We build packaging machines, and their belt and screw axes need a compact drive that our own motor works can supply.
We request the design of an AC servo motor with plug-in connectors and no brake.

1. Output: 400 W. Torque 1.27 N m continuous at 3000 rpm and 3.81 N m peak; 5000 rpm for short times.
2. Existing drive: 220 V class, 325 V bus, 3.5 A continuous, 10.5 A peak. It reads 2500 lines, index and three commutation tracks, all differential, at 5 V.
3. Machine seat: 60 mm square, 50 H7 bore, four M5 screws on a 70 mm circle, fitted from the motor side.
4. Pulleys: 14 mm bore, 5 mm key, M5 end screw. The shaft's tip must stand 30 mm out from the seat.
5. Shaft load: 180 N radial at mid-key and 90 N axial either way. Bearings last 15,000 h at 3000 rpm with both acting.
6. Room: 60 x 60 mm, 150 mm behind the seat. On one side only, connectors and plugs may reach 70 mm from the shaft axis.
7. Existing cables: one 4-pole and one 17-pole plug, M22 x 1, nuts 27 mm across. They arrive from the seat side; plug and cable bend need 70 mm in line.
8. A torn connector must be replaceable without disturbing winding or shaft.
9. Mass: 1.9 kg at most.
10. Environment: 40 °C air, dust and splashes (IP54), no fan, mounted on a 250 x 250 x 6 mm aluminium plate. Winding within class F, 155 °C.
11. Volume: 30,000 a year. Works cost: 55 euro at most.
12. We make small motors. Our winding machines lay wire with a 1.4 mm needle and won't be replaced. Final assembly is by hand, so no hand-spliced coil ends.

**Design reasoning**

**What has to fit behind a 60 mm square**

At 3000 rpm, 1.27 N m is 1.27 × 314 = 399 W, so the shaft can be the rotor itself, with no gearing. The mounting screws take the four corners and leave a round core of about 56 mm. I set the bore at 32 mm and the core length at 45 mm. The rotor surface is then π × 31.1 × 45 = 4400 mm² at a radius of 15.5 mm, and rated torque asks for a shear of 1.27 / (0.0044 × 0.0155) = 19 kPa. That is reasonable without a fan, given strong magnets.

I weigh a distributed winding against one coil on each tooth. Crossing end turns stand about 15 mm out of the core; tooth coils stand 7 mm. The difference at both ends would use up the whole 150 mm, and the extra copper would only make heat. I take twelve teeth and ten poles. Loose tooth segments would pack more wire, but they need joining and truing. The cost aim favours one closed ring, stamped in 0.5 mm electrical steel, 90 sheets to a core.

The needle then sets the slot: a 1.8 mm opening, and 1.9 mm left between finished coils. Each tooth gets 82 turns of 0.355 mm wire. That is 8.1 mm² of copper in a 16.7 mm² coil side, or 49 %. Each phase has two parallel paths of two coils, so 164 turns in series. With a mean gap flux density of 0.7 T, a phase gives 4.44 × 83 Hz × 164 × 0.93 × 0.7 T × 452 mm² = 18 V at 1000 rpm, or 31 V between lines. At 5000 rpm that is 155 V, below the 230 V that a 325 V bus can make. The torque constant is 3 × 18 / 105 = 0.51 N m/A. Warm and with losses I expect 2.9 A rated and 9.3 A peak. With 60 turns the rated current would rise to about 4 A, more than the drive gives.

A mean turn is 120 mm, which makes a hot phase about 2.45 Ω and the copper loss 3 × 2.9² × 2.45 = 62 W. This heat shapes the frame.

**Frame: a tube between two castings**

The core needs a tight metal path outward. A die-cast can 83 mm deep would want about 1° of draft, 1.4 mm a side, from a wall that is 2 mm at the flats. So the middle is a sawn 6063 extrusion, bored true, with a front flange, rear housing and end cover in die-cast A380. In iron the frame, roughly 0.4 kg, would gain about 0.7 kg and break the mass limit.

The housing is shrunk on the core with 0.09 mm interference. At 87 K warmer, aluminium outgrows steel by 11.5e-6 × 56 × 87 = 0.06 mm, so 0.03 mm of grip remains at nominal sizes. The tolerance of an H7 bore could use up nearly all of that, so limits for bore and core must be set before release. A pin in the wall keys the core as well.

The extrusion's corners are relieved to 19.7 mm from the centre planes. The M5 screws sit at 24.75 mm, so an 8.5 mm head clears the wall by 0.8 mm. Four M3 x 90 tie screws run beside the bore from the flange into the rear housing. M4 in the same place would leave only about 0.5 mm to the bore. Spigots centre the extrusion's two joints, one dowel in each sets the angle, and O-rings squeezed 25 % seal them.

**Holding the shaft against 90 N both ways**

The 14 mm shaft passes through the front bearing, so the bore is 15 mm. Bearing centres are 79 mm apart and the load acts 31 mm ahead of the front one: 180 × 110 / 79 = 251 N in front, 71 N behind. A wave washer preloads the pair with 50 N, so an outward pull puts 140 N of thrust on the front bearing. Its equivalent load is 0.56 × 251 + 1.7 × 140 = 379 N. A thin 6902 at 4.3 kN gives about 8,000 h. A 6002 at 5.6 kN gives (5600 / 379)³ million turns, about 18,000 h.

An inward push of 90 N beats the washer's 50 N, and the rotor would slide back. A stamped steel plate with three M2.5 screws therefore clamps the front outer ring, and a retaining ring holds the inner ring against the shaft's collar. The rear 6001 floats, and an O-ring round it resists creep.

The shaft is C45, ground at its seats. Bending at the retaining ring's groove is 180 N × 26.5 mm on 14.3 mm, 17 MPa before the notch; even four times that is far below the 250 MPa or so that C45 bears in alternating bending. The key sees 3.81 / 0.007 = 544 N on 11 × 2 mm, 25 MPa.

Surface magnets 3.1 mm thick are glued to a ten-sided laminated core. At 5000 rpm each 7.5 g magnet pulls with about 28 N, little for a 7.5 × 45 mm glue face; a glass band backs it up. The gap to the stator is 0.45 mm. Brass rings at both ends are drilled for balance.

**Insulation and twenty-four wire ends**

A film liner lines each slot, and a moulded ring at each end carries the wire round the tooth. After winding, a wedge closes each slot and separates the coils. The liner is still drawn in PET, usually rated class B, 130 °C, and I estimate 132 °C in the winding; it must change to a class F film, such as PEN. The wire ends wrap on 24 pins, and one ring-shaped circuit board joins them, which removes the hand splices. A moulded cap keeps pins and board away from the earthed housing. The moulded parts are flame-retardant glass-filled PBT.

**Plugs that point at the machine**

A straight receptacle on the side would put 70 mm of plug and bend beyond a 30 mm body, 100 mm from the axis. Elbows turn the plugs forward instead. Their axes lie 50 mm to the side of the shaft and 32.4 mm apart, so 27 mm nuts have 5.4 mm between them and 6.5 mm to the body. Two 25.7 mm feet need nearly the full 60 mm, so the rear housing keeps its corners on that side.

Each elbow, shell, insert and set of leads is one harness, tested on the bench and ending in a latched plug. A silicone bush in the neck protects the leads. The earth pin leads the others by 1 mm, and its wire has its own screw in the rear housing.

**Angle sensing near a hot rotor**

An optical disc needs clean air and careful centring. The cost aim favours a magnetic angle chip looking at a disc magnet on the shaft's end. Magnet to board is 2.3 mm, leaving 1.1 mm under a 1.2 mm chip. An earthed steel cup shields the board from the phase leads.

**Assembly and service**

The wound, varnished stator goes into the hot housing. The flange, with bearing, plate, rotor and seal already fitted, enters from the front; its dowel engages before the spigot. The rear housing follows with both harnesses on, then the tie screws, phase plug, encoder and cover. The encoder learns its zero before the cover closes. For a torn connector, the cover and four elbow screws come off. For the power side the encoder comes out first and the earth screw is undone; the encoder's zero must then be checked again.

**Check against the brief**

1. Torque and speed: to be tested.
2. Drive: estimated 2.9 and 9.3 A, to be tested. The encoder is set for the required 2500 lines and tracks; signals to be tested.
3. Seat: met, with a 50 h7 pilot and four 5.5 mm holes on 70 mm. On the connector side the rear housing's full corners stand in line with two of the screws, so these need an angled key, not a straight driver.
4. Pulley: met, with the tip at 30 mm, 5 mm key and M5. The outer 27 mm are 14 h6; the last 3 mm before the seat are thicker.
5. Bearings: fatigue life met by calculation, about 18,000 h at the front with the worse thrust direction. The grease may give out sooner near a 107 °C housing: a high-temperature grease must be chosen and its life worked out.
6. Room: met. The body is 134 mm long within 60 × 60 mm; the plug nuts reach 63.5 mm sideways from the axis, 66 mm measured radially.
7. Cables: met, with 78.7 mm from seat to connector mouths.
8. Connector change: met, with the encoder check noted.
9. Mass: estimated 1.65 kg, to be weighed.
10. Heat and sealing: to be tested, once the slot liner is a class F film. I estimate up to 132 °C in the winding and 107 °C at the housing; that is hot to touch and above the 100 °C that NBR seals usually bear for long. The end cover therefore carries a hot-surface warning sign, and the manual asks for a place out of reach or behind the machine's covers. The shaft seal is FKM, which costs more, because its lip runs hotter than the housing; the O-rings and the bearings' seals must change from NBR to FKM too, which the parts list doesn't name yet, and the heat test must confirm them. No sensor watches the winding; the drive's current limit must do so. The manual has its continuous value, not its peak, set to the winding's rated current, 2.9 A, since the drive's full 3.5 A would make 3 × 3.5² × 2.45 = 90 W in the winding.
11. Volume suits the dies and moulds. Cost: not costed; parts and hand assembly have to be priced against the 55 euro before release. The closed core ring, extruded housing and magnetic encoder serve it.
12. Winding: the last turns leave 1.9 mm for the 1.4 mm needle, to be tested. With 0.375 mm wire a coil side would fill 18.4 mm² and leave exactly 1.4 mm, no play at all. The 0.355 mm wire with its enamel has 9 % less section, so each coil side, 6.65 mm deep, is 0.09 × 18.4 / 6.65 = 0.25 mm thinner. The price is heat: a hot phase has 2.2 × (0.375 / 0.355)² = 2.45 Ω instead of 2.2 Ω, which adds 12 % to the copper loss. No coil ends are hand-spliced: met.

design.py (build123d, millimetres) builds the pieces and their assembly, and ends with product, the parts list, where each made piece names the folder of its shop programs. Its other words: bodies: what moves as one, the first standing still; joins: how the copies of a body hold; joints: a tree, each at 0 in the pose drawn; flexible: thin and springy; cables: drawn only; order: each copy with the way it comes from, and how far; show: about six seconds of the product at work; stands: false if it is held, hung or bolted down; mounted: what a wall, door or bench holds; yearly: how many are made in a year; spec: the ratings, loads, sizes and flows of such a product; drives: what moves each axis; tools: tool points with their payload. Part 1 of 2:

FILE: design.py
"""AC servo motor, 60 mm frame, 400 W, 220 V, 3000 rpm, with two angled connectors and no brake.

Pieces on the shaft's axis are built along z, which runs from the flange face to the rear; x is the product's x and y points down.
Names that end in _Z are depths behind the flange face. A corner is (x, y) or (x, y, radius)."""
import functools
import math

from build123d import *


# Body
FRAME = 60
RELIEF = 19.7                 # from a centre plane to the wall of a corner relief
EDGE_R, RELIEF_R = 3, 4
FLANGE_T, SEAM_Z, COVER_Z, COVER_T = 7, 90, 131, 3
TIE_AT, TIE_HOLE, TIE_LENGTH = (26.1, 16.3), 3.4, 90
TIE_WAY_D = 3.6               # extruded in the housing
TIE_SINK_D, TIE_SINK, TIE_SOCKET_L = 5.8, 5, 1.5
TIE_LEAD_D = 4                # a countersink leads each tie screw into its thread
TIE_SHANK_D, TIE_THREAD_L = 2.7, 12  # M3 rolled on the end of the wire
COVER_SCREW_AT, COVER_SCREW_LENGTH = (25.5, -15.4), 8
SINK_D = 6.8                  # countersink for ISO 10642 M3
SIGN_R, SIGN_CORNER_R, SIGN_T = 19, 2, 0.15  # warning sign on the end cover, 30 wide
LEAD_IN = 0.5
STOCK, GATE_STOCK = 0.5, 0.8  # on cast faces that are machined; the gate lies in the thicker layer
SPIGOT_L, SPIGOT_WALL, SPIGOT_PLAY = 4, 2, 0.05
CORD, GROOVE_W, GROOVE_DEPTH, GROOVE_FROM = 1, 1.4, 0.75, 1.2  # O-ring groove of each spigot: squeezed 25 %, filled 75 %
DOWEL_AT, DOWEL_D, DOWEL_L, DOWEL_IN = (26.1, -16.3), 2.5, 10, 4  # ISO 2338, one in each joint face; it enters before the spigot
DOWEL_FIT, DOWEL_PLAY = 0.02, 0.1  # tight in the end shields, free in the housing

# Front flange: 60 mm servo flange, pilot 50 h7, four holes on a circle of 70
FLANGE_R, FLANGE_DRAFT = 5, 1.5
BOLT_CIRCLE, BOLT_HOLE, BOLT_CHAMFER_D = 70, 5.5, 6.4
PILOT_D, PILOT_H = 50, 3
POCKET_OUT_D, POCKET_IN_D, POCKET_Z = 46.8, 36.2, 2
RIBS, RIB_W, RIB_Z, RIB_FILLET = 8, 1.8, -2, 0.5
SEAL_D, SEAL_Z, SEAL_W = 32, 3, 5
BORE_CLIP_D, BORE_CLIP_T, BORE_CLIP_ANGLE = 33.7, 1.2, 180  # DIN 472 32 x 1.2, before the seal, its eyes toward the connectors
LIP_D, FRONT_HUB_D, FRONT_WEB_Z, HUB_RIBS = 29, 38, 5.5, 6

# Bearings (bore, outside, width, inner ring) and what holds them
FRONT_BEARING, FRONT_BEARING_Z = (15, 32, 9, 20.4), 9.5  # 6002-2RS C3, locates the shaft
REAR_BEARING, REAR_BEARING_Z = (12, 28, 8, 17.1), 89     # 6001-2RS C3, floats
FRONT_SEAT_END = FRONT_BEARING_Z + FRONT_BEARING[2]
FRONT_HUB_Z = FRONT_SEAT_END - 0.2      # the outer ring stands proud of the hub, so that the plate clamps it
PLATE_T, PLATE_BORE, PLATE_SIDE, PLATE_TIP, PLATE_HOLE = 1.5, 28.5, 17.5, 22.2, 2.9  # side and tip: from the axis
PLATE_SCREW_R, PLATE_SCREW_L, PLATE_BOSS_D, PLATE_ANGLE = 19, 6, 5.6, 15  # each screw head looks between two coils
SHAFT_CLIP_D, SHAFT_CLIP_T = 14.3, 1    # DIN 471 15 x 1
CLIP_PLAY = 0.1
FRONT_SEAT_D, REAR_SEAT_D = FRONT_BEARING[1] - 0.005, REAR_BEARING[1] + 0.01  # the middle of K7 and of H7
WAVE_BORE, WAVE_D, WAVE_T, WAVE_GAP, WAVE_BITE = 21.4, 27.6, 0.3, 1.5, 0.04
SEAT_FIT, PRESS_FIT = 0.005, 0.04       # interference on the ground shaft: bearings (k5); rotor core and balance rings

# Stator
TEETH, CORE_Z, SHEET, LAYERS = 12, 29.5, 0.5, 90
CORE_L = SHEET * LAYERS       # stacked up to one sheet over and never under, so the balance rings don't bear on the magnets
CORE_D, BORE_D, FRONT_BORE_D = 56, 32, 54
BORE_RELIEF = (10, 21)        # from the housing's front face: before the core's stop the bore is relieved, which leaves 3 to the coils' ends
SHRINK_FIT = 0.09             # the housing still grips the core when it is 87 K warmer
TOOTH_W, SHOE_X, YOKE_X, SLOT_OPENING, SLOT_R, SLOT_APEX_R = 4, 17, 25, 1.8, 0.5, 2
CORE_PIN_D, CORE_PIN_L, CORE_PIN_Z, NOTCH_W, NOTCH_DEPTH = 2, 3, 70, 2.1, 1.3  # a pin in the housing's wall keys the core by its notch
PEG_R, PEG_D, PEG_L, PEG_FIT, PEG_ANGLES = 25.7, 1.5, 2.5, 0.08, (30, 120, -120, -30)  # the insulators go on one way only
FILM, LINER_PAST, SHOE_TIP = 0.25, 2.5, 3.6  # the liner's flaps end at the tips of the shoes
WEDGE_HEAD, WEDGE_STEM, WEDGE_PLAY, WEDGE_NOSE = 0.85, 1, 0.1, 2
COIL_FROM, COIL_TO, COIL_BORE, COIL_R = SHOE_X + FILM + WEDGE_HEAD, YOKE_X - FILM, TOOTH_W + 2 * FILM, 0.75
LEDGE_H, CROWN_H, INNER_WALL_H, OUTER_WALL_H, POST_H = LINER_PAST + 0.1, 3.4, 5.4, 6.4, 7.6
INSULATOR_R, INSULATOR_BORE_R, POST_W, BOARD_PEG_D, BOARD_PEG_HOLE, BOARD_PEG_X = 26.8, 16.1, 1.8, 1.1, 1.3, 25.55
TERMINAL_AT, TERMINAL_W, TERMINAL_IN, TERMINAL_L = (25.6, 2), 0.64, 3.2, 6.5
TERMINAL_SEAT_D = 0.82        # the square pin's corners bite into it
NEEDLE_LANE = 1.9             # free between two coils; the needle is 1.4
BOARD_T = 1.6
STAR_BOARD_D, STAR_BOARD_BORE, STAR_BOARD_Z = 53.5, 33.6, CORE_Z + CORE_L + POST_H
TERMINAL_HOLE, LEAD_HOLE = 1.2, 1.1
CAP_D, CAP_BORE, CAP_H, CAP_WALL, CAP_DRAFT, CAP_WINDOW_PLAY = CORE_D - 0.4, 33, 10.7, 0.85, 0.6, 0.2

# Rotor
SHAFT_D, SHAFT_OUT, STEP_Z = 14, 30, -3   # 14 h6
KEY_W, KEY_L, KEY_Z, KEYWAY_DEPTH, KEY_ANGLE = 5, 16, -17, 3, -66  # DIN 6885 A
KEYWAY_W = KEY_W - 0.02       # P9
END_THREAD, END_THREAD_L, END_DRILL_L, CENTRE_D = 5, 12.5, 17, 8.1  # DIN 332 D M5
SEAL_LAND_D, SEAL_LAND_TO = 14.9, 7.3  # the low end of h11: the bearing passes the lip's track without touching it
COLLAR_D, CORE_SEAT_D, CORE_SEAT_END_Z, NECK_D, REAR_CENTRE_D = 19.5, 17, 79, 15, 2.5
STUB_D, STUB_Z, STUB_L, STUB_FLAT, STUB_FLAT_L = 6, 99.5, 8, 0.5, 4
POLES, ROTOR_FLATS, MAGNET_W, MAGNET_D, ROTOR_D = 10, 24.6, 7.5, 30.8, 31.1  # air gap 0.45
BALANCE_D, BALANCE_T, BALANCE_HOLES, BALANCE_HOLE_D, BALANCE_CIRCLE = 30, 3, 8, 2, 24

# Rear housing: depths from its seam face
REAR_L, REAR_DRAFT = COVER_Z - SEAM_Z, 0.6
FRONT_BEVEL_R, REAR_BEVEL_R, PAD_EDGE_R = 35.3, 34.6, 2
WEB_FROM, WEB_TO, CHAMBER_D, CORE_DRAFT = 7, 10, 51, 1.3
SEAT_BOSS_D, SEAT_FROM, SEAT_HOLE_D = 35, -1.5, 21
SEAT_TO = REAR_BEARING_Z - SEAM_Z + REAR_BEARING[2] + WAVE_GAP
CREEP_RING_AT = REAR_BEARING_Z - SEAM_Z + REAR_BEARING[2] / 2  # an O-ring keeps the floating outer ring from creeping
CREEP_GROOVE_DEPTH = 0.89     # squeezed 11 % and greased, so that the wave washer slides the ring
PRY_W, PRY_H, PRY_DEPTH, PRY_AT = 6, 1, 2.4, 9.5  # two notches under the cover's edge, outside its seal
MOUTH_D, MOUTH_L = 53, 4.5
STAGE_D, STAGE_TO, STAGE_BORE_D, STAGE_BORE_L = 35.6, 17, 24, 2.5  # the encoder's seat
LEAD_ANGLE, LEAD_R, LEAD_PITCH, LEAD_WINDOW = 130, 21.4, 3, (6, 14.3, 2)  # the phase socket stands through the bearing wall
EARTH_R, EARTH_ANGLE, EARTH_FACE, EARTH_BOSS_D = 21.7, 66, 11, 6.2
OPENING_D, OPENING_L, OPENING_PILOT_D, OPENING_PILOT_L = 13, 14.5, 15.1, 2.5
CORNER_CORE, CORNER_CORE_Y, CORNER_CORE_AT, CORNER_CORE_L = (6.4, 4.4), 21.5, 13, 11
TAPS = {"tie": (3, 6.5, 8), "cover": (3, 6, 7.5), "elbow": (2.5, 5.8, 7.2), "encoder": (2.5, 5, 6.4), "earth": (3, 6.2, 7.7),
        "plate": (2.5, 5.3, 6.7)}  # size, thread, drill
PITCH = {2.5: 0.45, 3: 0.5, 5: 0.8}
CAP_HEADS = {2.5: (4.5, 2), 3: (5.5, 2.5)}  # ISO 4762: head, hexagon

# Connectors: M22 x 1 receptacles on elbows with a 25.7 foot
ELBOW_Z, ELBOW_Y, ELBOW_H = 109.5, 16.2, 20
FOOT, FOOT_T, FOOT_R, FOOT_SCREWS, FOOT_HOLE = 25.7, 3, 3, 19.8, 2.9
ELBOW_D, ELBOW_REACH, ELBOW_CORNER_R = 21, 15.5, 4
CAP_FROM, CAP_STEP = 2.2, 0.25
WEB_W, SCOOP_R, SCOOP_Y = 14, 3.3, 10.8
SPIGOT_THREAD, SPIGOT_PITCH, SHELL_SPIGOT_L, SHELL_WAY_D = 12, 1, 9.5, 9  # the shell screws in with M12 x 1
SHELL_PILOT_D, SHELL_PILOT_L, SHELL_PILOT_PLAY, SHELL_TAP_L, SHELL_DRILL_L = 14.5, 2.3, 0.1, 11, 12.6
NECK_BORE_FOOT_D, NECK_BORE_TOP_D = 12.6, 11
FOOT_RING, FOOT_GROOVE, FOOT_PILOT_L = (16.5, 1.5), (2.1, 1.15), 1.5
SHELL_L, SHELL_THREAD_D, SHELL_THREADS, SHELL_BORE_D = 15.3, 21.7, 9, 16
RED_RING, RED_RING_AT = (19, 2), 13.7
INSERT_FROM, INSERT_FLOOR, INSERT_TO, INSERT_BORE_D, INSERT_KEY_ANGLE = 0.3, 7, 11.5, 13.9, -146
SIGNAL_PIN, POWER_PIN = (1, 1.4, 14), (2, 1.4, 10.5)  # diameter, tip, tail
EARTH_PIN = (POWER_PIN[0], 0.4, POWER_PIN[2])         # makes first and breaks last
SHOULDER_BORE_D, SHROUD_TO = 13.6, 13.2               # the power insert shrouds its tails: 3.9 from pin to shell
LATCH_AT, LATCH_ROOT, LATCH_W, LATCH_T, LATCH_BARB, LATCH_RAMP = 7.8, 11, 2.6, 0.6, 0.3, 1.4
CONTACT_COLLAR, CONTACT_COLLAR_AT = (0.3, 1), 8.5  # height and length; it is locked in the insert

# Encoder
HUB_D, HUB_L, HUB_PLAY, SET_SCREW_AT, SET_SCREW_L = 13, 12, 0.02, 4, 4
TARGET_D, TARGET_T, GLUE_GAP = 10, 2.5, 0.1
SHIELD_D, SHIELD_H, SHIELD_T, SHIELD_R, SHIELD_HOLE_D, SHIELD_PEG_HOLE = 39, 14, 0.5, 1.5, 24.2, 2.2  # earthed; its wall stands between the board and the phase leads
CARRIER_D, CARRIER_H, CARRIER_WALL, CARRIER_PLAY = 34.6, 6.3, 1.5, 0.15  # the chip stands 1.1 off the magnet
ENCODER_D, ENCODER_SCREW_R, ENCODER_HOLE, ENCODER_PEG_D, ENCODER_PEG_R = 36.6, 15, 2.7, 1.35, 16.3
ENCODER_PEG_ANGLES, ENCODER_PEG_HOLE = (60, 270), 1.5
CARRIER_PILOT_L, CARRIER_PEG_AT, CARRIER_PEG_D, CARRIER_PEG_L, CARRIER_PEG_HOLE = 2.5, (0, 15), 1.95, 4.5, 2.05  # the peg clocks carrier and shield in the housing
SHIELD_Z = SEAM_Z + STAGE_TO
ENCODER_Z = SHIELD_Z + SHIELD_T + CARRIER_H
SOCKET_X, SOCKET_COLUMNS, SOCKET_PITCH = 3, 8, 1.27

# Inner plugs, lead ways and earth
PHASE_PLUG_L, PHASE_SOCKET_H, ENCODER_PLUG_L, ENCODER_SOCKET_H = 11.6, 20, 13, 6.5
PLUG_W, PLUG_IN, PLUG_PROUD, PLUG_PLAY, PLUG_KEY, SOCKET_WALL, SOCKET_R = 3.4, 5.5, 2.2, 0.1, (0.5, 1.2), 0.8, 1.2
PLUG_ROOT, PLUG_BARB_AT = 0.8, 4.6  # of its two latches
RUBBER_FIT = 0.1
BUSH_TOP, BUSH_WALL, BUSH_LIP_D = 15.2, 1, 14.8
LUG_T, LUG_L, LUG_BARREL_D, LUG_ANGLE, LOCK_WASHER_T = 0.7, 9.5, 2.8, EARTH_ANGLE + 103, 0.4
POWER_WIRE_D, SIGNAL_WIRE_D = 1.6, 0.8

ON_FLOOR = (Align.CENTER, Align.CENTER, Align.MIN)
HANGING = (Align.CENTER, Align.CENTER, Align.MAX)


def tan(degrees):
    return math.tan(math.radians(degrees))


def turned(point, degrees):
    c, s = math.cos(math.radians(degrees)), math.sin(math.radians(degrees))
    return (point[0] * c - point[1] * s, point[0] * s + point[1] * c, *point[2:])


def ring_of(point, count, first=0):
    return [turned(point, first + 360 * k / count) for k in range(count)]


BOLT_HOLES = ring_of((BOLT_CIRCLE / 2, 0), 4, 45)
TIE_HOLES = ring_of(TIE_AT, 4)
COVER_HOLES = ring_of(COVER_SCREW_AT, 4)
ENCODER_HOLES = ring_of((ENCODER_SCREW_R, 0), 2)
ENCODER_PEGS = [turned((ENCODER_PEG_R, 0), a) for a in ENCODER_PEG_ANGLES]
FOOT_HOLES = ring_of((FOOT_SCREWS / 2, FOOT_SCREWS / 2), 4)
TERMINALS = [turned((TERMINAL_AT[0], side * TERMINAL_AT[1]), 360 * k / TEETH) for k in range(TEETH) for side in (-1, 1)]  # start, end of each coil
LEAD_PADS = [turned((LEAD_R, k * LEAD_PITCH), LEAD_ANGLE) for k in (-1, 0, 1)]
LEAD_PLACE = Rot(0, 0, LEAD_ANGLE) * Pos(LEAD_R, 0)
EARTH_AT = turned((EARTH_R, 0), EARTH_ANGLE)
PLATE_HOLES = ring_of((PLATE_SCREW_R, 0), 3, PLATE_ANGLE)
CORE_PEGS = [turned((PEG_R, 0), a) for a in PEG_ANGLES]
SIGNAL_PINS = [*[turned((5.2, 0), -79 - 34 * k) for k in range(10)], *ring_of((2.8, 0), 6, 30), (0, 0)]
POWER_PINS = ring_of((4.6, 0), 4, 45)


def outline(corners, plane=Plane.XY):
    """A sketch through the corners, rounded where they have a radius."""
    with BuildSketch(plane) as sketch:
        Polygon(*[c[:2] for c in corners], align=None)
        for x, y, radius in (c for c in corners if len(c) > 2):
            fillet(sketch.vertices().sort_by_distance((x, y, 0))[0], radius)
    return sketch.sketch


def half_section(*corners):
    """A sketch of (radius, z) corners, to be revolved about z."""
    return outline(corners, Plane.XZ)


def body_corners(half=FRAME / 2, relief=RELIEF):
    """The square with its four corner reliefs."""
    return [turned(c, a) for a in (0, 90, 180, 270) for c in ((half, relief, EDGE_R), (relief, relief, RELIEF_R), (relief, half, EDGE_R))]


def spigot_contour(d, face, way):
    """A spigot for a bore of d, from its tip to the face that it stands on; way is +1 if it points to the rear."""
    r, tip = (d - SPIGOT_PLAY) / 2, face + way * SPIGOT_L
    return [(r - LEAD_IN, tip), (r, tip - way * LEAD_IN), (r, face)]


def spigot_groove(d, face, way):
    root, near, far = d / 2 - GROOVE_DEPTH, face + way * GROOVE_FROM, face + way * (GROOVE_FROM + GROOVE_W)
    return half_section((root, near), (d, near), (d, far), (root, far))


def cast_boss(r, face, tip):
    """A drafted boss of radius r at its tip, with a fillet at the face that it stands on."""
    foot, within = r + abs(tip - face) * tan(2), face - math.copysign(0.4, tip - face)
    return half_section((0, tip), (r, tip), (foot, face, 0.6), (foot + 0.8, face), (foot + 0.8, within), (0, within))


def drilled(d, depth, thread=None, thread_depth=0):
    """A blind hole from z = 0 downward with its drill point; a thread is plain, at its major diameter."""
    mouth = [(thread / 2, 0), (thread / 2, -thread_depth), (d / 2, -thread_depth)] if thread else [(d / 2, 0)]
    with BuildPart() as hole:
        revolve(half_section((0, 0), *mouth, (d / 2, -depth), (0, -depth - d / 2 / tan(59))), Axis.Z)
    return hole.part


def tapped(name):
    size, thread_depth, depth = TAPS[name]
    return drilled(size - PITCH[size], depth, size, thread_depth)


# ---------------------------------------------------------------- housing

DOWEL_SEAT_L, DOWEL_WAY_L = DOWEL_IN + 0.6, DOWEL_L - DOWEL_IN + 1
FLANGE_REAR_BORE = [(FRONT_SEAT_D / 2 + LEAD_IN, FRONT_HUB_Z), (FRONT_SEAT_D / 2, FRONT_HUB_Z - LEAD_IN), (FRONT_SEAT_D / 2, FRONT_BEARING_Z),
                    (LIP_D / 2, FRONT_BEARING_Z), (LIP_D / 2, SEAL_Z + SEAL_W)]
FLANGE_FRONT_BORE = [(SEAL_D / 2 + 0.3, -PILOT_H), (SEAL_D / 2, 0.3 - PILOT_H), (SEAL_D / 2, SEAL_Z + SEAL_W)]
FLANGE_PILOT = [(PILOT_D / 2 - 0.3, -PILOT_H), (PILOT_D / 2, 0.3 - PILOT_H), (PILOT_D / 2, 0)]


@functools.cache
def flange_casting():
    """The front flange as it leaves the die, which parts at the back of the plate."""
    back, spigot, lip = FLANGE_T + GATE_STOCK, FRONT_BORE_D / 2, SEAL_Z + SEAL_W + (FRONT_BEARING_Z - SEAL_Z - SEAL_W) / 2
    with BuildPart() as casting:
        with BuildSketch(Plane.XY.offset(back)):
            RectangleRounded(FRAME, FRAME, FLANGE_R)
        extrude(amount=-back - STOCK, taper=FLANGE_DRAFT)
        # Pilot ring in front; bearing hub and spigot behind
        revolve(cast_boss(PILOT_D / 2 + STOCK, -STOCK, -PILOT_H), Axis.Z)
        revolve(cast_boss(spigot + STOCK, back, FLANGE_T + SPIGOT_L), Axis.Z)
        revolve(half_section((0, FLANGE_T), (FRONT_HUB_D / 2 + 0.5, FLANGE_T), (FRONT_HUB_D / 2, FRONT_HUB_Z + STOCK), (0, FRONT_HUB_Z + STOCK)), Axis.Z)
        # Ring pockets on both sides
        revolve(half_section((POCKET_IN_D / 2, -PILOT_H), (POCKET_OUT_D / 2, -PILOT_H), (POCKET_OUT_D / 2 - 0.4, POCKET_Z, 0.8), (POCKET_IN_D / 2 + 0.4, POCKET_Z, 0.8)),
                Axis.Z, mode=Mode.SUBTRACT)
        inner, outer, top = FRONT_HUB_D / 2 + 0.5, spigot - SPIGOT_WALL, FLANGE_T + SPIGOT_L
        revolve(half_section((inner - 0.2, top + 0.5), (outer, top + 0.5), (outer - 0.45, FRONT_WEB_Z, 0.8), (inner + 0.25, FRONT_WEB_Z, 0.8)), Axis.Z, mode=Mode.SUBTRACT)
        # Ribs across both pockets
        for radii, root, tip, count, first in (((POCKET_IN_D / 2 - 0.5, POCKET_OUT_D / 2 + 0.5), POCKET_Z + 0.5, RIB_Z, RIBS, 180 / RIBS),
                                               ((inner - 1, outer + 0.5), FRONT_WEB_Z - 0.5, top - 1, HUB_RIBS, PLATE_ANGLE)):
            rib = outline([(-RIB_W / 2 - 0.4, root), (RIB_W / 2 + 0.4, root), (RIB_W / 2, tip, 0.5), (-RIB_W / 2, tip, 0.5)], Plane.YZ.offset(radii[0]))
            bar = extrude(rib, radii[1] - radii[0], dir=(1, 0, 0), mode=Mode.PRIVATE)
            with PolarLocations(0, count, first):
                add(bar)
            fillet(casting.edges(Select.NEW), RIB_FILLET)
        # Bosses for the bearing plate's screws
        with Locations(*[(x, y, FRONT_WEB_Z - 0.5) for x, y in PLATE_HOLES]):
            Cone(PLATE_BOSS_D / 2 + 0.4, PLATE_BOSS_D / 2, FRONT_HUB_Z + STOCK - FRONT_WEB_Z + 0.5, align=ON_FLOOR)
        # Cored bore and mounting holes
        seat, seal = FRONT_BEARING[1] / 2, SEAL_D / 2
        revolve(half_section((0, -PILOT_H), (seal - 0.3, -PILOT_H), (seal - 0.9, SEAL_Z + SEAL_W - STOCK, 0.8), (LIP_D / 2 - 0.4, SEAL_Z + SEAL_W - STOCK), (LIP_D / 2 - 0.5, lip),
                             (LIP_D / 2 - 0.4, FRONT_BEARING_Z + STOCK), (seat - 0.95, FRONT_BEARING_Z + STOCK, 0.8), (seat - 0.3, FRONT_HUB_Z + STOCK), (0, FRONT_HUB_Z + STOCK)),
                Axis.Z, mode=Mode.SUBTRACT)
        with Locations(*[(x, y, -STOCK) for x, y in BOLT_HOLES]):
            Cone(BOLT_HOLE / 2 - 0.25, BOLT_HOLE / 2 - 0.8, back + STOCK, align=ON_FLOOR, mode=Mode.SUBTRACT)
    return casting.part


def make_front_flange():
    clip = SEAL_Z - BORE_CLIP_T - CLIP_PLAY
    with BuildPart() as flange:
        add(flange_casting())
        # Turned from the rear: spigot, back face, hub end and bearing seat
        spigot = spigot_contour(FRONT_BORE_D, FLANGE_T, 1)
        revolve(half_section(*spigot, (FRAME, FLANGE_T), (FRAME, spigot[0][1])), Axis.Z, mode=Mode.SUBTRACT)
        revolve(spigot_groove(FRONT_BORE_D, FLANGE_T, 1), Axis.Z, mode=Mode.SUBTRACT)
        revolve(half_section((0, FRONT_HUB_Z + 1), (FRAME, FRONT_HUB_Z + 1), (FRAME, FRONT_HUB_Z), *FLANGE_REAR_BORE, (0, SEAL_Z + SEAL_W)), Axis.Z, mode=Mode.SUBTRACT)
        # Turned from the front: pilot, face, seal bore and ring groove
        revolve(half_section(*FLANGE_PILOT, (FRAME, 0), (FRAME, -PILOT_H)), Axis.Z, mode=Mode.SUBTRACT)
        revolve(half_section((0, -PILOT_H), *FLANGE_FRONT_BORE, (0, SEAL_Z + SEAL_W)), Axis.Z, mode=Mode.SUBTRACT)
        revolve(half_section((0, SEAL_Z), (BORE_CLIP_D / 2, SEAL_Z), (BORE_CLIP_D / 2, clip), (0, clip)), Axis.Z, mode=Mode.SUBTRACT)
        with Locations(Rot(180, 0, 0)):
            with Locations(*[(x, -y) for x, y in BOLT_HOLES]):
                CounterSinkHole(BOLT_HOLE / 2, BOLT_CHAMFER_D / 2, FRAME, 90)
            with Locations(*[(x, -y) for x, y in TIE_HOLES]):
                CounterBoreHole(TIE_HOLE / 2, TIE_SINK_D / 2, TIE_SINK, FRAME)
        # Drilled from the rear
        with Locations(*[(x, y, FRONT_HUB_Z) for x, y in PLATE_HOLES]):
            add(tapped("plate"), mode=Mode.SUBTRACT)
        with Locations((*DOWEL_AT, FLANGE_T)):
            add(drilled(DOWEL_D - DOWEL_FIT, DOWEL_SEAT_L), mode=Mode.SUBTRACT)
    return flange.part


def plate_corners():
    return ring_of((2 * PLATE_SIDE, 0, 2 * PLATE_SIDE - PLATE_TIP), 3, PLATE_ANGLE)


def make_bearing_plate():
    """Clamps the front bearing's outer ring against its shoulder, hot or cold"""
    with BuildPart() as plate:
        extrude(outline(plate_corners()), PLATE_T)
        Hole(PLATE_BORE / 2)
        with Locations(*PLATE_HOLES):
            Hole(PLATE_HOLE / 2)
    return plate.part


HOUSING_L, CORE_STOP = SEAM_Z - FLANGE_T, CORE_Z - FLANGE_T
HOUSING_BORE = [(CORE_D / 2 + LEAD_IN, HOUSING_L), (CORE_D / 2, HOUSING_L - 2 * LEAD_IN), (CORE_D / 2, CORE_STOP), (FRONT_BORE_D / 2, CORE_STOP),
                (FRONT_BORE_D / 2, 2 * LEAD_IN), (FRONT_BORE_D / 2 + LEAD_IN, 0)]


def make_stator_housing():
    with BuildPart() as housing:
        extrude(outline(body_corners()), HOUSING_L)
        revolve(half_section((0, HOUSING_L), *HOUSING_BORE, (0, 0)), Axis.Z, mode=Mode.SUBTRACT)  # the core stops on the step
        with Locations((0, 0, BORE_RELIEF[0])):
            Cylinder(CORE_D / 2, BORE_RELIEF[1] - BORE_RELIEF[0], align=ON_FLOOR, mode=Mode.SUBTRACT)
        with Locations(*TIE_HOLES):
            Hole(TIE_WAY_D / 2)
        # Holes for the two dowels and for the core's pin
        with Locations(Pos(*DOWEL_AT) * Rot(180, 0, 0), Pos(*DOWEL_AT, HOUSING_L)):
            add(drilled(DOWEL_D + DOWEL_PLAY, DOWEL_WAY_L), mode=Mode.SUBTRACT)
        with Locations(Plane.YZ.shift_origin((0, 0, CORE_PIN_Z - FLANGE_T))):
            Cylinder((CORE_PIN_D - DOWEL_FIT) / 2, FRAME, align=HANGING, mode=Mode.SUBTRACT)
    return housing.part


REAR_SEAT = [(REAR_SEAT_D / 2 + LEAD_IN, SEAT_FROM), (REAR_SEAT_D / 2, SEAT_FROM + LEAD_IN), (REAR_SEAT_D / 2, SEAT_TO)]
PADS = [Plane((-FRAME / 2, side * ELBOW_Y, ELBOW_Z - SEAM_Z), x_dir=(0, 0, -1), z_dir=(-1, 0, 0)) for side in (-1, 1)]  # signal, power


def rear_chamber():
    """The room behind the bearing wall, as the core forms it."""
    top, wall = REAR_L + STOCK, CHAMBER_D / 2
    with BuildPart() as room:
        revolve(half_section((0, top), (wall + (top - WEB_TO) * tan(CORE_DRAFT), top), (wall, WEB_TO, 0.8), (STAGE_D / 2 + 0.5, WEB_TO, 0.8), (STAGE_D / 2, STAGE_TO + STOCK),
                             (STAGE_BORE_D / 2 - 0.3, STAGE_TO + STOCK), (STAGE_BORE_D / 2 - 0.8, WEB_TO + 1, 0.5), (SEAT_HOLE_D / 2 + 0.2, WEB_TO + 1),
                             (SEAT_HOLE_D / 2, SEAT_TO - STOCK), (0, SEAT_TO - STOCK)), Axis.Z)
        # Two ribs take the inner elbow screws, a boss the earth screw
        with BuildSketch(Plane.XY.offset(WEB_TO)):
            with Locations(*[(-wall - 0.5, side * (ELBOW_Y - FOOT_SCREWS / 2)) for side in (-1, 1)]):
                RectangleRounded(10.6, 6.4, 2.4)
        extrude(amount=ELBOW_Z - SEAM_Z + FOOT / 2 - WEB_TO, taper=CORE_DRAFT, mode=Mode.SUBTRACT)
        with Locations((*EARTH_AT, WEB_TO)):
            Cone(EARTH_BOSS_D / 2 + 0.9, EARTH_BOSS_D / 2 + 0.7, EARTH_FACE - WEB_TO, align=ON_FLOOR, mode=Mode.SUBTRACT)
    return room.part


def opening_cores():
    """The slide's pins: two core the wire openings, four lighten the full corners"""
    with BuildPart() as pins:
        with Locations(*[pad.offset(1) for pad in PADS]):
            Cone(OPENING_D / 2 - 0.8, OPENING_D / 2 - 0.2, OPENING_L + 1, align=HANGING)
        with BuildSketch(Plane.YZ.offset(-FRAME / 2 - 1)):
            with Locations(*[(side * CORNER_CORE_Y, ELBOW_Z - SEAM_Z + end * CORNER_CORE_AT) for side in (-1, 1) for end in (-1, 1)]):
                SlotOverall(*CORNER_CORE, rotation=90)
        extrude(amount=CORNER_CORE_L, taper=2)
    return pins.part


@functools.cache
def rear_casting():
    """The rear housing as it leaves the die, which parts at the seam face and along the front bevel."""
    spigot, ends = CORE_D / 2, []
    for z in (-GATE_STOCK, REAR_L + STOCK):
        lean = (z + GATE_STOCK) * tan(REAR_DRAFT)
        half, relieved = FRAME / 2 - lean, body_corners(FRAME / 2 - lean, RELIEF - lean)
        ends.append(outline([*relieved[:3], (-FRAME / 2 - STOCK, half, PAD_EDGE_R), (-FRAME / 2 - STOCK, -half, PAD_EDGE_R), *relieved[9:]], Plane.XY.offset(z)))
    with BuildPart() as casting:
        loft(ends, ruled=True)
        # The full corners on the connector side are bevelled at both ends
        with BuildPart(mode=Mode.SUBTRACT):
            for r, face, way in ((FRONT_BEVEL_R, 0, 1), (REAR_BEVEL_R, REAR_L, -1)):
                revolve(half_section((r - 1, face - way), (r + 10, face + 10 * way), (r + 10, face - way)), Axis.Z)
            split(bisect_by=Plane.YZ, keep=Keep.BOTTOM)
        # Inside: spigot, bearing boss and its ribs, encoder chamber, socket window, wire openings
        revolve(cast_boss(spigot + STOCK, -GATE_STOCK, -SPIGOT_L), Axis.Z)
        seat, boss, wall = REAR_BEARING[1] / 2, SEAT_BOSS_D / 2, spigot - SPIGOT_WALL
        with BuildPart(mode=Mode.SUBTRACT) as pocket:
            revolve(half_section((0, -SPIGOT_L), (wall, -SPIGOT_L), (wall - 0.5, WEB_FROM, 0.8), (boss + 0.5, WEB_FROM, 0.8), (boss, SEAT_FROM - STOCK),
                                 (seat - 0.3, SEAT_FROM - STOCK), (seat - 0.85, SEAT_TO - STOCK, 0.8), (0, SEAT_TO - STOCK)), Axis.Z)
            for angle, width in ((EARTH_ANGLE, EARTH_BOSS_D), (EARTH_ANGLE + 120, 2.5), (EARTH_ANGLE + 240, 2.5)):
                rib = outline([(-width / 2 - 0.5, WEB_FROM + 0.5), (width / 2 + 0.5, WEB_FROM + 0.5), (width / 2, 0, 0.8), (-width / 2, 0, 0.8)], Plane.YZ.offset(boss - 1))
                extrude(rib.rotate(Axis.Z, angle), wall - boss + 2, dir=turned((1, 0, 0), angle), mode=Mode.SUBTRACT)
                fillet(pocket.edges(Select.NEW), RIB_FILLET)
        add(rear_chamber(), mode=Mode.SUBTRACT)
        with BuildSketch(Plane(LEAD_PLACE).offset(WEB_FROM - 1)):
            RectangleRounded(*LEAD_WINDOW)
        extrude(amount=WEB_TO - WEB_FROM + 2, taper=-2, mode=Mode.SUBTRACT)
        add(opening_cores(), mode=Mode.SUBTRACT)
        # Pry notches, on the connector side and underneath
        with BuildSketch(Plane.XY.offset(REAR_L - PRY_H)):
            with Locations((-FRAME / 2, -PRY_AT), Pos(PRY_AT, FRAME / 2) * Rot(0, 0, 90)):
                RectangleRounded(2 * PRY_DEPTH, PRY_W, 0.8)
        extrude(amount=PRY_H + 1, taper=-5, mode=Mode.SUBTRACT)
    return casting.part


def make_rear_housing():
    mouth, stage = MOUTH_D / 2, STAGE_BORE_D / 2
    with BuildPart() as housing:
        add(rear_casting())
        # Turned from the front: seam face, spigot and bearing seat
        revolve(half_section(*spigot_contour(CORE_D, 0, -1), (FRAME, 0), (FRAME, -SPIGOT_L)), Axis.Z, mode=Mode.SUBTRACT)
        revolve(spigot_groove(CORE_D, 0, -1), Axis.Z, mode=Mode.SUBTRACT)
        revolve(half_section((0, -SPIGOT_L), (SEAT_BOSS_D / 2 + 1, -SPIGOT_L), (SEAT_BOSS_D / 2 + 1, SEAT_FROM), *REAR_SEAT, (0, SEAT_TO)), Axis.Z, mode=Mode.SUBTRACT)
        with Locations((0, 0, CREEP_RING_AT)):
            Cylinder(REAR_BEARING[1] / 2 + CREEP_GROOVE_DEPTH, GROOVE_W, mode=Mode.SUBTRACT)
        # From the rear: cover face, mouth and encoder seat
        revolve(half_section((0, REAR_L + 1), (FRAME, REAR_L + 1), (FRAME, REAR_L), (mouth + LEAD_IN, REAR_L), (mouth, REAR_L - 2 * LEAD_IN), (mouth, REAR_L - MOUTH_L),
                             (0, REAR_L - MOUTH_L)), Axis.Z, mode=Mode.SUBTRACT)
        revolve(half_section((0, STAGE_TO + 1), (STAGE_D / 2 + 1, STAGE_TO + 1), (STAGE_D / 2 + 1, STAGE_TO), (stage + 0.3, STAGE_TO), (stage, STAGE_TO - 0.3),
                             (stage, STAGE_TO - STAGE_BORE_L), (0, STAGE_TO - STAGE_BORE_L)), Axis.Z, mode=Mode.SUBTRACT)
        # Connector pad
        split(bisect_by=Plane.YZ.offset(-FRAME / 2))
        with Locations(*PADS):
            CounterBoreHole(OPENING_D / 2, OPENING_PILOT_D / 2, OPENING_PILOT_L, OPENING_L)
            with Locations(*FOOT_HOLES):
                add(tapped("elbow"), mode=Mode.SUBTRACT)
        for name, places in (("tie", [Pos(x, y) * Rot(180, 0, 0) for x, y in TIE_HOLES]), ("cover", [Pos(x, y, REAR_L) for x, y in COVER_HOLES]),
                             ("encoder", [Pos(x, y, STAGE_TO) for x, y in ENCODER_HOLES]), ("earth", [Pos(*EARTH_AT, EARTH_FACE)])):
            with Locations(*places):
                add(tapped(name), mode=Mode.SUBTRACT)
        with Locations(*TIE_HOLES):
            Cone(TIE_LEAD_D / 2, 0, TIE_LEAD_D / 2, align=ON_FLOOR, mode=Mode.SUBTRACT)
        with Locations(Pos(*DOWEL_AT) * Rot(180, 0, 0)):
            add(drilled(DOWEL_D - DOWEL_FIT, DOWEL_SEAT_L), mode=Mode.SUBTRACT)
        with Locations((*CARRIER_PEG_AT, STAGE_TO)):
            add(drilled(CARRIER_PEG_HOLE, CARRIER_PEG_L), mode=Mode.SUBTRACT)
    return housing.part


@functools.cache
def cover_casting():
    """The end cover as it leaves the die, which parts at its inner face."""
    spigot = MOUTH_D / 2
    with BuildPart() as casting:
        loft([outline(body_corners(FRAME / 2 - lean, RELIEF - lean), Plane.XY.offset(z)) for z, lean in ((-GATE_STOCK, 0.1), (COVER_T, 0.3))], ruled=True)
        fillet(casting.edges().group_by(Axis.Z)[-1], 0.6)
        revolve(cast_boss(spigot + STOCK, -GATE_STOCK, -SPIGOT_L), Axis.Z)
        revolve(half_section((0, -SPIGOT_L), (spigot - SPIGOT_WALL, -SPIGOT_L), (spigot - SPIGOT_WALL - 0.4, 0.5, 1), (0, 0.5)), Axis.Z, mode=Mode.SUBTRACT)
    return casting.part


def make_end_cover():
    with BuildPart() as cover:
        add(cover_casting())
        revolve(half_section(*spigot_contour(MOUTH_D, 0, -1), (FRAME, 0), (FRAME, -SPIGOT_L)), Axis.Z, mode=Mode.SUBTRACT)
        revolve(spigot_groove(MOUTH_D, 0, -1), Axis.Z, mode=Mode.SUBTRACT)
        with Locations(*[(x, y, COVER_T) for x, y in COVER_HOLES]):
            CounterSinkHole(TIE_HOLE / 2, SINK_D / 2, 2 * COVER_T, 90)
    return cover.part


def tie_head():
    """The tie screw's corners from the shank round the head, which has the sizes of ISO 4762 M3."""
    r = CAP_HEADS[3][0] / 2
    return [(TIE_SHANK_D / 2, 0), (r - 0.15, 0), (r, 0.15), (r, 2.7), (r - 0.3, 3), (0, 3)]


def make_tie_screw():
    end = TIE_THREAD_L - TIE_LENGTH
    with BuildPart() as screw:
        revolve(half_section((0, -TIE_LENGTH), (1.15, -TIE_LENGTH), (1.5, 0.35 - TIE_LENGTH), (1.5, end), (TIE_SHANK_D / 2, end), *tie_head()), Axis.Z)
        fillet(screw.edges().filter_by_position(Axis.Z, 0, 0).sort_by(SortBy.LENGTH)[0], 0.2)
        with BuildSketch(Plane.XY.offset(3)):
            RegularPolygon(CAP_HEADS[3][1] / 2, 6, major_radius=False)
        extrude(amount=-TIE_SOCKET_L, mode=Mode.SUBTRACT)
    return screw.part


# ---------------------------------------------------------------- connectors

BARREL = Plane((ELBOW_REACH, 0, ELBOW_H), x_dir=(0, 0, 1), z_dir=(1, 0, 0))  # the elbow's mouth; its foot stands on z = 0


def mitred_tube(d):
    """Neck and barrel of one diameter, mitred."""
    mitre, r = Plane((0, 0, ELBOW_H), z_dir=(1, 0, 1)), d / 2
    with BuildPart() as tube:
        with BuildPart():
            with Locations((0, 0, 1)):
                Cylinder(r, ELBOW_H + d, align=ON_FLOOR)
            split(bisect_by=mitre, keep=Keep.BOTTOM)
        with BuildPart():
            with Locations(BARREL):
                Cylinder(r, ELBOW_REACH + d, align=HANGING)
            split(bisect_by=mitre, keep=Keep.TOP)
    return tube.part


def barrel_core():
    r, end = (SPIGOT_THREAD - SPIGOT_PITCH) / 2 - 0.15, -ELBOW_REACH - 6
    with BuildPart() as core:
        revolve(half_section((0, 0), (r, 0), (r - 0.6, end, 3), (0, end)), Axis.Z)
    return BARREL.location * core.part


def foot_core():
    """Neck bore, O-ring groove and screw holes."""
    (bore, _), (width, depth) = FOOT_RING, FOOT_GROOVE
    with BuildPart() as core:
        with Locations((0, 0, -FOOT_PILOT_L)):
            Cone(NECK_BORE_FOOT_D / 2, NECK_BORE_TOP_D / 2, ELBOW_H + FOOT_PILOT_L, align=ON_FLOOR)
        revolve(half_section((bore / 2 - 0.1, 0), (bore / 2 + width, 0), (bore / 2 + width - 0.1, depth), (bore / 2, depth)), Axis.Z)
        with Locations(*FOOT_HOLES):
            Cone(FOOT_HOLE / 2 + 0.1, FOOT_HOLE / 2, FOOT_T + 0.1, align=ON_FLOOR)
    return core.part


@functools.cache
def elbow_body():
    """The elbow's outside; the die parts on y = 0."""
    r, inner = ELBOW_D / 2, ELBOW_H - ELBOW_D / 2
    with BuildPart() as body:
        with BuildSketch(Plane.XZ):
            Rectangle(FOOT, FOOT_T + 0.1, align=(Align.CENTER, Align.MIN))
            with Locations((0, -1)):
                Rectangle(FOOT, 2)
        extrude(amount=FOOT / 2, both=True, taper=0.6)
        with BuildSketch():
            RectangleRounded(FOOT + 0.1, FOOT - 0.1, FOOT_R)
        extrude(amount=2 * FOOT_T, mode=Mode.INTERSECT)
        with Locations((0, 0, -FOOT_PILOT_L)):
            Cone(OPENING_PILOT_D / 2 - 0.15, OPENING_PILOT_D / 2 - 0.05, FOOT_PILOT_L, align=ON_FLOOR)
        with BuildPart():
            add(mitred_tube(ELBOW_D))
            split(bisect_by=Plane((-r / 2, 0, ELBOW_H + r / 2), z_dir=(1, 0, -1)))
        # The back of the elbow stands a little proud, behind a seam, and is rounded at the mitre
        with BuildPart() as back:
            add(mitred_tube(ELBOW_D + 2 * CAP_STEP))
            Box(4 * ELBOW_H, ELBOW_D + 0.3, 4 * ELBOW_H, mode=Mode.INTERSECT)
            fillet([e for e in back.edges().filter_by(GeomType.ELLIPSE) if e.center().X < 0], ELBOW_CORNER_R)
            extrude(outline([(-CAP_FROM, 0), (FOOT, 0), (FOOT, ELBOW_H + CAP_FROM), (-CAP_FROM, ELBOW_H + CAP_FROM)], Plane.XZ), ELBOW_D, both=True, mode=Mode.SUBTRACT)
        # A web stiffens the inner corner
        with BuildPart() as web:
            extrude(outline([(0, 1), (r + 0.2, 1), (r + 0.2, inner - 0.2, 1), (FOOT + 5, inner - 0.2), (FOOT + 5, ELBOW_H), (0, ELBOW_H)], Plane.XZ), WEB_W / 2, both=True, taper=2)
            fillet([e for face in web.faces().filter_by(Axis.Y) for e in face.edges() if e.center().X > r / 2 and 2 < e.center().Z < ELBOW_H - 1 and e.center().X < FOOT], 2)
            split(bisect_by=BARREL, keep=Keep.BOTTOM)
        # Scoops let the key reach the front screws
        with Locations(*[(FOOT_SCREWS / 2, side * SCOOP_Y, inner) for side in (-1, 1)]):
            Cylinder(SCOOP_R, ELBOW_D + 1, align=ON_FLOOR, mode=Mode.SUBTRACT)
    return body.part


def make_elbow():
    with BuildPart() as elbow:
        add(elbow_body())
        add([barrel_core(), foot_core()], mode=Mode.SUBTRACT)
        with Locations(BARREL):
            CounterSinkHole((SHELL_PILOT_D + SHELL_PILOT_PLAY) / 2, SHELL_PILOT_D / 2 + 0.4, SHELL_PILOT_L + 0.2, 90)
            CounterBoreHole((SPIGOT_THREAD - SPIGOT_PITCH) / 2, SPIGOT_THREAD / 2, SHELL_TAP_L, SHELL_DRILL_L)
    return elbow.part


def make_elbow_bush():
    """Lines the neck, so that the leads turn on rubber and not on the cast corner; its lip is trapped under the pilot"""
    slope = (NECK_BORE_FOOT_D - NECK_BORE_TOP_D) / 2 / (ELBOW_H + FOOT_PILOT_L)
    foot = (NECK_BORE_FOOT_D + RUBBER_FIT) / 2
    top = foot - slope * (BUSH_TOP + FOOT_PILOT_L)
    with BuildPart() as bush:
        revolve(half_section((foot - BUSH_WALL, -OPENING_PILOT_L, 0.6), (BUSH_LIP_D / 2, -OPENING_PILOT_L), (BUSH_LIP_D / 2, -FOOT_PILOT_L), (foot, -FOOT_PILOT_L),
                             (top, BUSH_TOP, 0.3), (top - BUSH_WALL, BUSH_TOP, 0.5)), Axis.Z)
    return bush.part


def make_shell():
    """Receptacle shell with its mouth at z = 0. The M22 x 1 thread is drawn as rings"""
    crest, neck, pilot, spigot, shoulder = SHELL_THREAD_D / 2, RED_RING[0] / 2, SHELL_PILOT_D / 2, SPIGOT_THREAD / 2, SHOULDER_BORE_D / 2
    ridges = [c for k in range(SHELL_THREADS) for c in ((crest - 0.35, 3.4 + k), (crest + 0.1, 3.9 + k, 0.35))]
    collar, step, end = RED_RING_AT + RED_RING[1] / 2, SHELL_L + SHELL_PILOT_L, SHELL_L + SHELL_SPIGOT_L
    with BuildPart() as shell:
        revolve(half_section((8.7, 0), (9.5, 0, 0.3), (crest - 0.6, 3), *ridges, (crest - 0.35, 3.4 + SHELL_THREADS), (crest - 0.35, collar - RED_RING[1]), (neck, collar - RED_RING[1]), (neck, collar), (11.2, collar),
                             (11.2, SHELL_L), (pilot, SHELL_L), (pilot, step), (spigot, step), (spigot, end - 0.5), (spigot - 0.5, end),
                             (SHELL_WAY_D / 2, end, 0.6), (SHELL_WAY_D / 2, step + 0.3), (shoulder, SHROUD_TO + 0.3), (shoulder, INSERT_TO),
                             (SHELL_BORE_D / 2, INSERT_TO), (SHELL_BORE_D / 2, 3), (8.7, 2.5)), Axis.Z)
        with Locations((8.2, 0, 0)):
            Cylinder(0.9, 3, align=ON_FLOOR, mode=Mode.SUBTRACT)  # notch for the insert's key
        with Locations((0, 0, LATCH_AT - 0.1)):
            Cylinder(SHELL_BORE_D / 2 + LATCH_BARB + 0.15, LATCH_RAMP + 0.2, align=ON_FLOOR, mode=Mode.SUBTRACT)  # groove for its latches
    return shell.part


def make_insert(pins, contact, shrouded=False):
    with BuildPart() as insert:
        revolve(half_section((0, INSERT_FLOOR), (INSERT_BORE_D / 2, INSERT_FLOOR), (INSERT_BORE_D / 2, INSERT_FROM), (SHELL_BORE_D / 2, INSERT_FROM, 0.4),
                             (SHELL_BORE_D / 2, INSERT_TO), (0, INSERT_TO)), Axis.Z)
        with Locations((8.2, 0, INSERT_FROM + 0.3)):
            Cylinder(0.7, 2.4, align=ON_FLOOR)
        key = half_section((INSERT_BORE_D / 2 - 0.6, INSERT_FROM), (INSERT_BORE_D / 2 + 0.2, INSERT_FROM), (INSERT_BORE_D / 2 + 0.2, INSERT_FLOOR), (INSERT_BORE_D / 2 - 0.6, INSERT_FLOOR))
        revolve(key.rotate(Axis.Z, INSERT_KEY_ANGLE - 18), Axis.Z, 36)  # polarising rib
        # Two latches
        r = SHELL_BORE_D / 2
        latch = outline([(r - LATCH_T, LATCH_AT), (r + LATCH_BARB, LATCH_AT), (r + LATCH_BARB, LATCH_AT + 0.3), (r - 0.15, LATCH_AT + LATCH_RAMP), (r - 0.15, LATCH_ROOT + 0.2),
                         (r - LATCH_T, LATCH_ROOT + 0.2)], Plane.XZ)
        with PolarLocations(0, 2, 90):
            with Locations((r - LATCH_T - 0.4, 0, LATCH_AT - 0.3)):
                Box(2, LATCH_W + 1, LATCH_ROOT - LATCH_AT + 0.3, align=(Align.MIN, Align.CENTER, Align.MIN), mode=Mode.SUBTRACT)
        for angle in (90, 270):
            extrude(latch.rotate(Axis.Z, angle), LATCH_W / 2, both=True)
        if shrouded:  # each crimped tail lies deep in a cavity of its own
            with Locations((0, 0, INSERT_TO)):
                Cylinder(SHOULDER_BORE_D / 2 - 0.1, SHROUD_TO - INSERT_TO, align=ON_FLOOR)
            with Locations(*[(x, y, INSERT_FLOOR) for x, y in pins]):
                Cylinder(contact[0] / 2, SHROUD_TO, align=ON_FLOOR, mode=Mode.SUBTRACT)
        with Locations(*pins):
            add(make_contact(*contact), mode=Mode.SUBTRACT)
    return insert.part


def make_contact(d, tip, tail):
    with BuildPart() as pin:
        revolve(half_section((0, tip), (d / 2, tip, 0.45 * d), (d / 2, tail), (0, tail)), Axis.Z)
        with Locations((0, 0, CONTACT_COLLAR_AT)):
            Cylinder(d / 2 + CONTACT_COLLAR[0], CONTACT_COLLAR[1], align=ON_FLOOR)
    return pin.part


# ---------------------------------------------------------------- stator

HALF_SLOT = 180 / TEETH


def on_slot_line(x, off=0):
    """The point at x in a tooth's frame that lies off the middle line of the slot beside it."""
    return x, x * tan(HALF_SLOT) - off / math.cos(math.radians(HALF_SLOT))


def mirrored(corners):
    """The same corners, backward, at the next tooth."""
    return [turned((x, -y, *r), 2 * HALF_SLOT) for x, y, *r in reversed(corners)]


def slot_corners():
    """The slot between the teeth at 0 and 30 degrees, with its opening led into the bore."""
    side = [on_slot_line(BORE_D / 2 - 1.5, SLOT_OPENING / 2), on_slot_line(SHOE_X, SLOT_OPENING / 2), (SHOE_X, TOOTH_W / 2, SLOT_R), (YOKE_X, TOOTH_W / 2, SLOT_R)]
    return [*side, (*on_slot_line(YOKE_X), SLOT_APEX_R), *mirrored(side)]


def notch_corners():
    floor, out = NOTCH_DEPTH - CORE_D / 2, -CORE_D / 2 - 0.5
    return [(out, -NOTCH_W / 2), (floor, -NOTCH_W / 2, 0.25), (floor, NOTCH_W / 2, 0.25), (out, NOTCH_W / 2)]


def make_stator_lamination():
    """One ring of twelve teeth, for needle winding."""
    with BuildPart() as lamination:
        with BuildSketch():
            Circle((CORE_D + SHRINK_FIT) / 2)
            Circle(BORE_D / 2, mode=Mode.SUBTRACT)
            with PolarLocations(0, TEETH):
                add(outline(slot_corners()), mode=Mode.SUBTRACT)
            add(outline(notch_corners()), mode=Mode.SUBTRACT)
            with Locations(*CORE_PEGS):
                Circle(PEG_D / 2, mode=Mode.SUBTRACT)
        extrude(amount=SHEET)
    return lamination.part

def make_tooth_insulator():
    """One ring for all teeth, pressed on the core's end by four pegs. The liners stand in its slots and stop under its ledges."""
    draft = 0.6
    with BuildPart() as insulator:
        # The base has the core's slots, a little wider where the liners enter
        Cylinder(INSULATOR_R, LEDGE_H, align=ON_FLOOR)
        Hole(INSULATOR_BORE_R)
        slot = extrude(outline(slot_corners(), Plane.XY.offset(LEDGE_H)), -LEDGE_H, taper=-2.5, mode=Mode.PRIVATE)
        with PolarLocations(0, TEETH):
            add(slot, mode=Mode.SUBTRACT)
        peg = revolve(half_section((0, 0), ((PEG_D + PEG_FIT) / 2, 0), ((PEG_D + PEG_FIT) / 2, 0.5 - PEG_L), (PEG_D / 2 - 0.2, -PEG_L), (0, -PEG_L)), Axis.Z, mode=Mode.PRIVATE)
        with Locations(*CORE_PEGS):
            add(peg)
        # Outer wall
        with BuildSketch(Plane.XY.offset(LEDGE_H)):
            Circle(INSULATOR_R)
            add(outline(ring_of((*on_slot_line(COIL_TO), SLOT_APEX_R - FILM), TEETH)), mode=Mode.SUBTRACT)
        extrude(amount=OUTER_WALL_H - LEDGE_H, taper=draft)
        # On each tooth: the crown that the wire bends over, the inner wall, and a post for the winding board
        with BuildPart(mode=Mode.PRIVATE) as tooth:
            half, inner = COIL_BORE / 2, INSULATOR_BORE_R + 0.02
            extrude(outline([(-half, LEDGE_H), (half, LEDGE_H), (half, CROWN_H, COIL_R), (-half, CROWN_H, COIL_R)], Plane.YZ.offset(SHOE_X)), YOKE_X - SHOE_X, dir=(1, 0, 0))
            side = [(inner, SHOE_TIP - 0.3, 0.3), (SHOE_X, SHOE_TIP - 0.3, 0.3), (SHOE_X, half), (COIL_FROM, half, 0.3)]
            extrude(outline([*[(x, -y, *r) for x, y, *r in side], *reversed(side)], Plane.XY.offset(LEDGE_H)), INNER_WALL_H - LEDGE_H, dir=(0, 0, 1))
            with BuildSketch(Plane.XY.offset(OUTER_WALL_H)):
                with Locations(((COIL_TO + INSULATOR_R) / 2, 0)):
                    RectangleRounded(INSULATOR_R - COIL_TO - 0.15, POST_W, 0.4)
            extrude(amount=POST_H - OUTER_WALL_H)
        with PolarLocations(0, TEETH):
            add(tooth)
        with Locations((BOARD_PEG_X, 0, POST_H)):
            Cone(BOARD_PEG_D / 2, BOARD_PEG_D / 2 - 0.1, BOARD_T + 0.4, align=ON_FLOOR)  # the board goes on one way only
        with Locations(*[(x, y, OUTER_WALL_H) for x, y in TERMINALS]):
            Cylinder(TERMINAL_SEAT_D / 2, TERMINAL_IN, align=HANGING, mode=Mode.SUBTRACT)
    return insulator.part


def make_slot_liner():
    """One piece of film round the whole slot between the teeth at 0 and 30 degrees, from shoe tip to shoe tip."""
    faces = []
    for t in (0, FILM):
        side = [(SHOE_X + t, SHOE_TIP), (SHOE_X + t, TOOTH_W / 2 + t, SLOT_R - t), (YOKE_X - t, TOOTH_W / 2 + t, SLOT_R - t)]
        faces.append([*side, (*on_slot_line(YOKE_X - t), SLOT_APEX_R - t), *mirrored(side)])
    with BuildPart() as liner:
        extrude(outline([*faces[0], *reversed(faces[1])]), CORE_L / 2 + LINER_PAST, both=True)
    return liner.part


def wedge_corners():
    """Half of the wedge's section, from the middle of its underside to the tip of its stem; x is the slot's middle line."""
    under, edge, tip = SHOE_X + FILM, COIL_BORE / 2 + WEDGE_PLAY, on_slot_line(COIL_TO - 0.3, WEDGE_STEM / 2 - 0.09)
    side = [on_slot_line(under), (under, edge + 0.05), (COIL_FROM, edge), on_slot_line(COIL_FROM, WEDGE_STEM / 2), tip]
    return [turned(c, -HALF_SLOT) for c in side]


def make_slot_wedge():
    """Pushed in after winding: its head shuts the slot over the liner's flaps, and its stem stands between the two coils."""
    side, end = wedge_corners(), CORE_L / 2 + LINER_PAST
    widest, tip = side[2][0], side[-1][0]
    with BuildPart() as wedge:
        extrude(outline([*side, *[(x, -y) for x, y in reversed(side[1:])]]), end, both=True)
        nose = [(widest - 1, end - 0.5), (widest, end), (tip + 0.1, end - WEDGE_NOSE)]
        extrude(outline([*nose, *[(x, -z) for x, z in reversed(nose)]], Plane.XZ), TOOTH_W, both=True, mode=Mode.INTERSECT)
    return wedge.part


def make_coil():
    """82 turns round the tooth that points along x, about the core's middle; both ends are wrapped round the terminals.
    A side has 16.7 mm2, of which the copper fills 49 % and the enamelled wire (0.41) 65 %."""
    length, wall, corner = CORE_L + 2 * CROWN_H, CORE_L / 2 + OUTER_WALL_H, SLOT_R - FILM
    with BuildPart() as coil:
        for x in (COIL_FROM, COIL_TO):
            build = on_slot_line(x, NEEDLE_LANE / 2)[1] - COIL_BORE / 2
            with BuildSketch(Plane.YZ.offset(x)):
                RectangleRounded(COIL_BORE + 2 * build, length + 2 * build, COIL_R + build)
        loft(ruled=True)
        with BuildSketch(Plane.YZ):
            RectangleRounded(COIL_BORE, length, COIL_R)
        extrude(amount=CORE_D, mode=Mode.SUBTRACT)
        chamfer(coil.faces().sort_by(Axis.X)[-1].inner_wires()[0].edges(), corner)
        for side in (-1, 1):
            with Locations((TERMINAL_AT[0], side * TERMINAL_AT[1], wall + 0.05)):
                Box(TERMINAL_AT[0] - COIL_TO + 0.2, 0.4, 0.4, align=(Align.MAX, Align.CENTER, Align.MIN))
                Cylinder(0.8, 0.8, align=ON_FLOOR)
                Box(TERMINAL_W, TERMINAL_W, 0.8, align=ON_FLOOR, mode=Mode.SUBTRACT)
    return coil.part


def make_terminal_pin():
    with BuildPart() as pin:
        Box(TERMINAL_W, TERMINAL_W, TERMINAL_L, align=ON_FLOOR)
        chamfer(pin.faces().filter_by(Axis.Z).edges(), 0.15)
    return pin.part


def make_winding_board():
    with BuildPart() as board:
        with BuildSketch():
            Circle(STAR_BOARD_D / 2)
            Circle(STAR_BOARD_BORE / 2, mode=Mode.SUBTRACT)
            with Locations(*TERMINALS):
                Circle(TERMINAL_HOLE / 2, mode=Mode.SUBTRACT)
            with Locations(*LEAD_PADS):
                Circle(LEAD_HOLE / 2, mode=Mode.SUBTRACT)
            with Locations((BOARD_PEG_X, 0)):
                Circle(BOARD_PEG_HOLE / 2, mode=Mode.SUBTRACT)
        extrude(amount=BOARD_T)
    return board.part


def make_winding_cap():
    """Stands on the core and covers terminals and board toward the housing and the rear spigot; the phase socket passes through it."""
    r, lean, grow = CAP_D / 2, CAP_H * tan(CAP_DRAFT), SOCKET_WALL + PLUG_PLAY / 2 + CAP_WINDOW_PLAY
    with BuildPart() as cap:
        revolve(half_section((r - CAP_WALL, 0), (r, 0), (r - lean, CAP_H, CAP_WALL + 0.2), (CAP_BORE / 2, CAP_H), (CAP_BORE / 2, CAP_H - CAP_WALL),
                             (r - lean - CAP_WALL, CAP_H - CAP_WALL, 0.3)), Axis.Z)
        with BuildSketch(Plane(LEAD_PLACE).offset(CAP_H)):
            RectangleRounded(PLUG_W + 2 * grow, PHASE_PLUG_L + 2 * grow, SOCKET_R + CAP_WINDOW_PLAY)
        extrude(amount=-CAP_WALL, mode=Mode.SUBTRACT)
    return cap.part


# ---------------------------------------------------------------- rotor

COLLAR_END_Z = CORE_Z - BALANCE_T
SHAFT_STEPS = [(SHAFT_D, -SHAFT_OUT, STEP_Z), (SEAL_LAND_D, STEP_Z, SEAL_LAND_TO), (FRONT_BEARING[0] + SEAT_FIT, SEAL_LAND_TO, FRONT_SEAT_END),
               (COLLAR_D, FRONT_SEAT_END, COLLAR_END_Z), (CORE_SEAT_D + PRESS_FIT, COLLAR_END_Z, CORE_SEAT_END_Z), (NECK_D, CORE_SEAT_END_Z, REAR_BEARING_Z),
               (REAR_BEARING[0] + SEAT_FIT, REAR_BEARING_Z, STUB_Z), (STUB_D - HUB_PLAY, STUB_Z, STUB_Z + STUB_L)]  # diameter, from, to
COLLAR = 3                    # the largest step
# Height and length; seal and front bearing are led on by cones that rise from the step before
SHAFT_CHAMFERS = [(0.8, 0.8), ((SEAL_LAND_D - SHAFT_D) / 2, 0.9), ((SHAFT_STEPS[2][0] - SEAL_LAND_D) / 2, 0.3), *[(c, c) for c in (0.3, 0.5, 0.3, 0.5, 0.4)]]
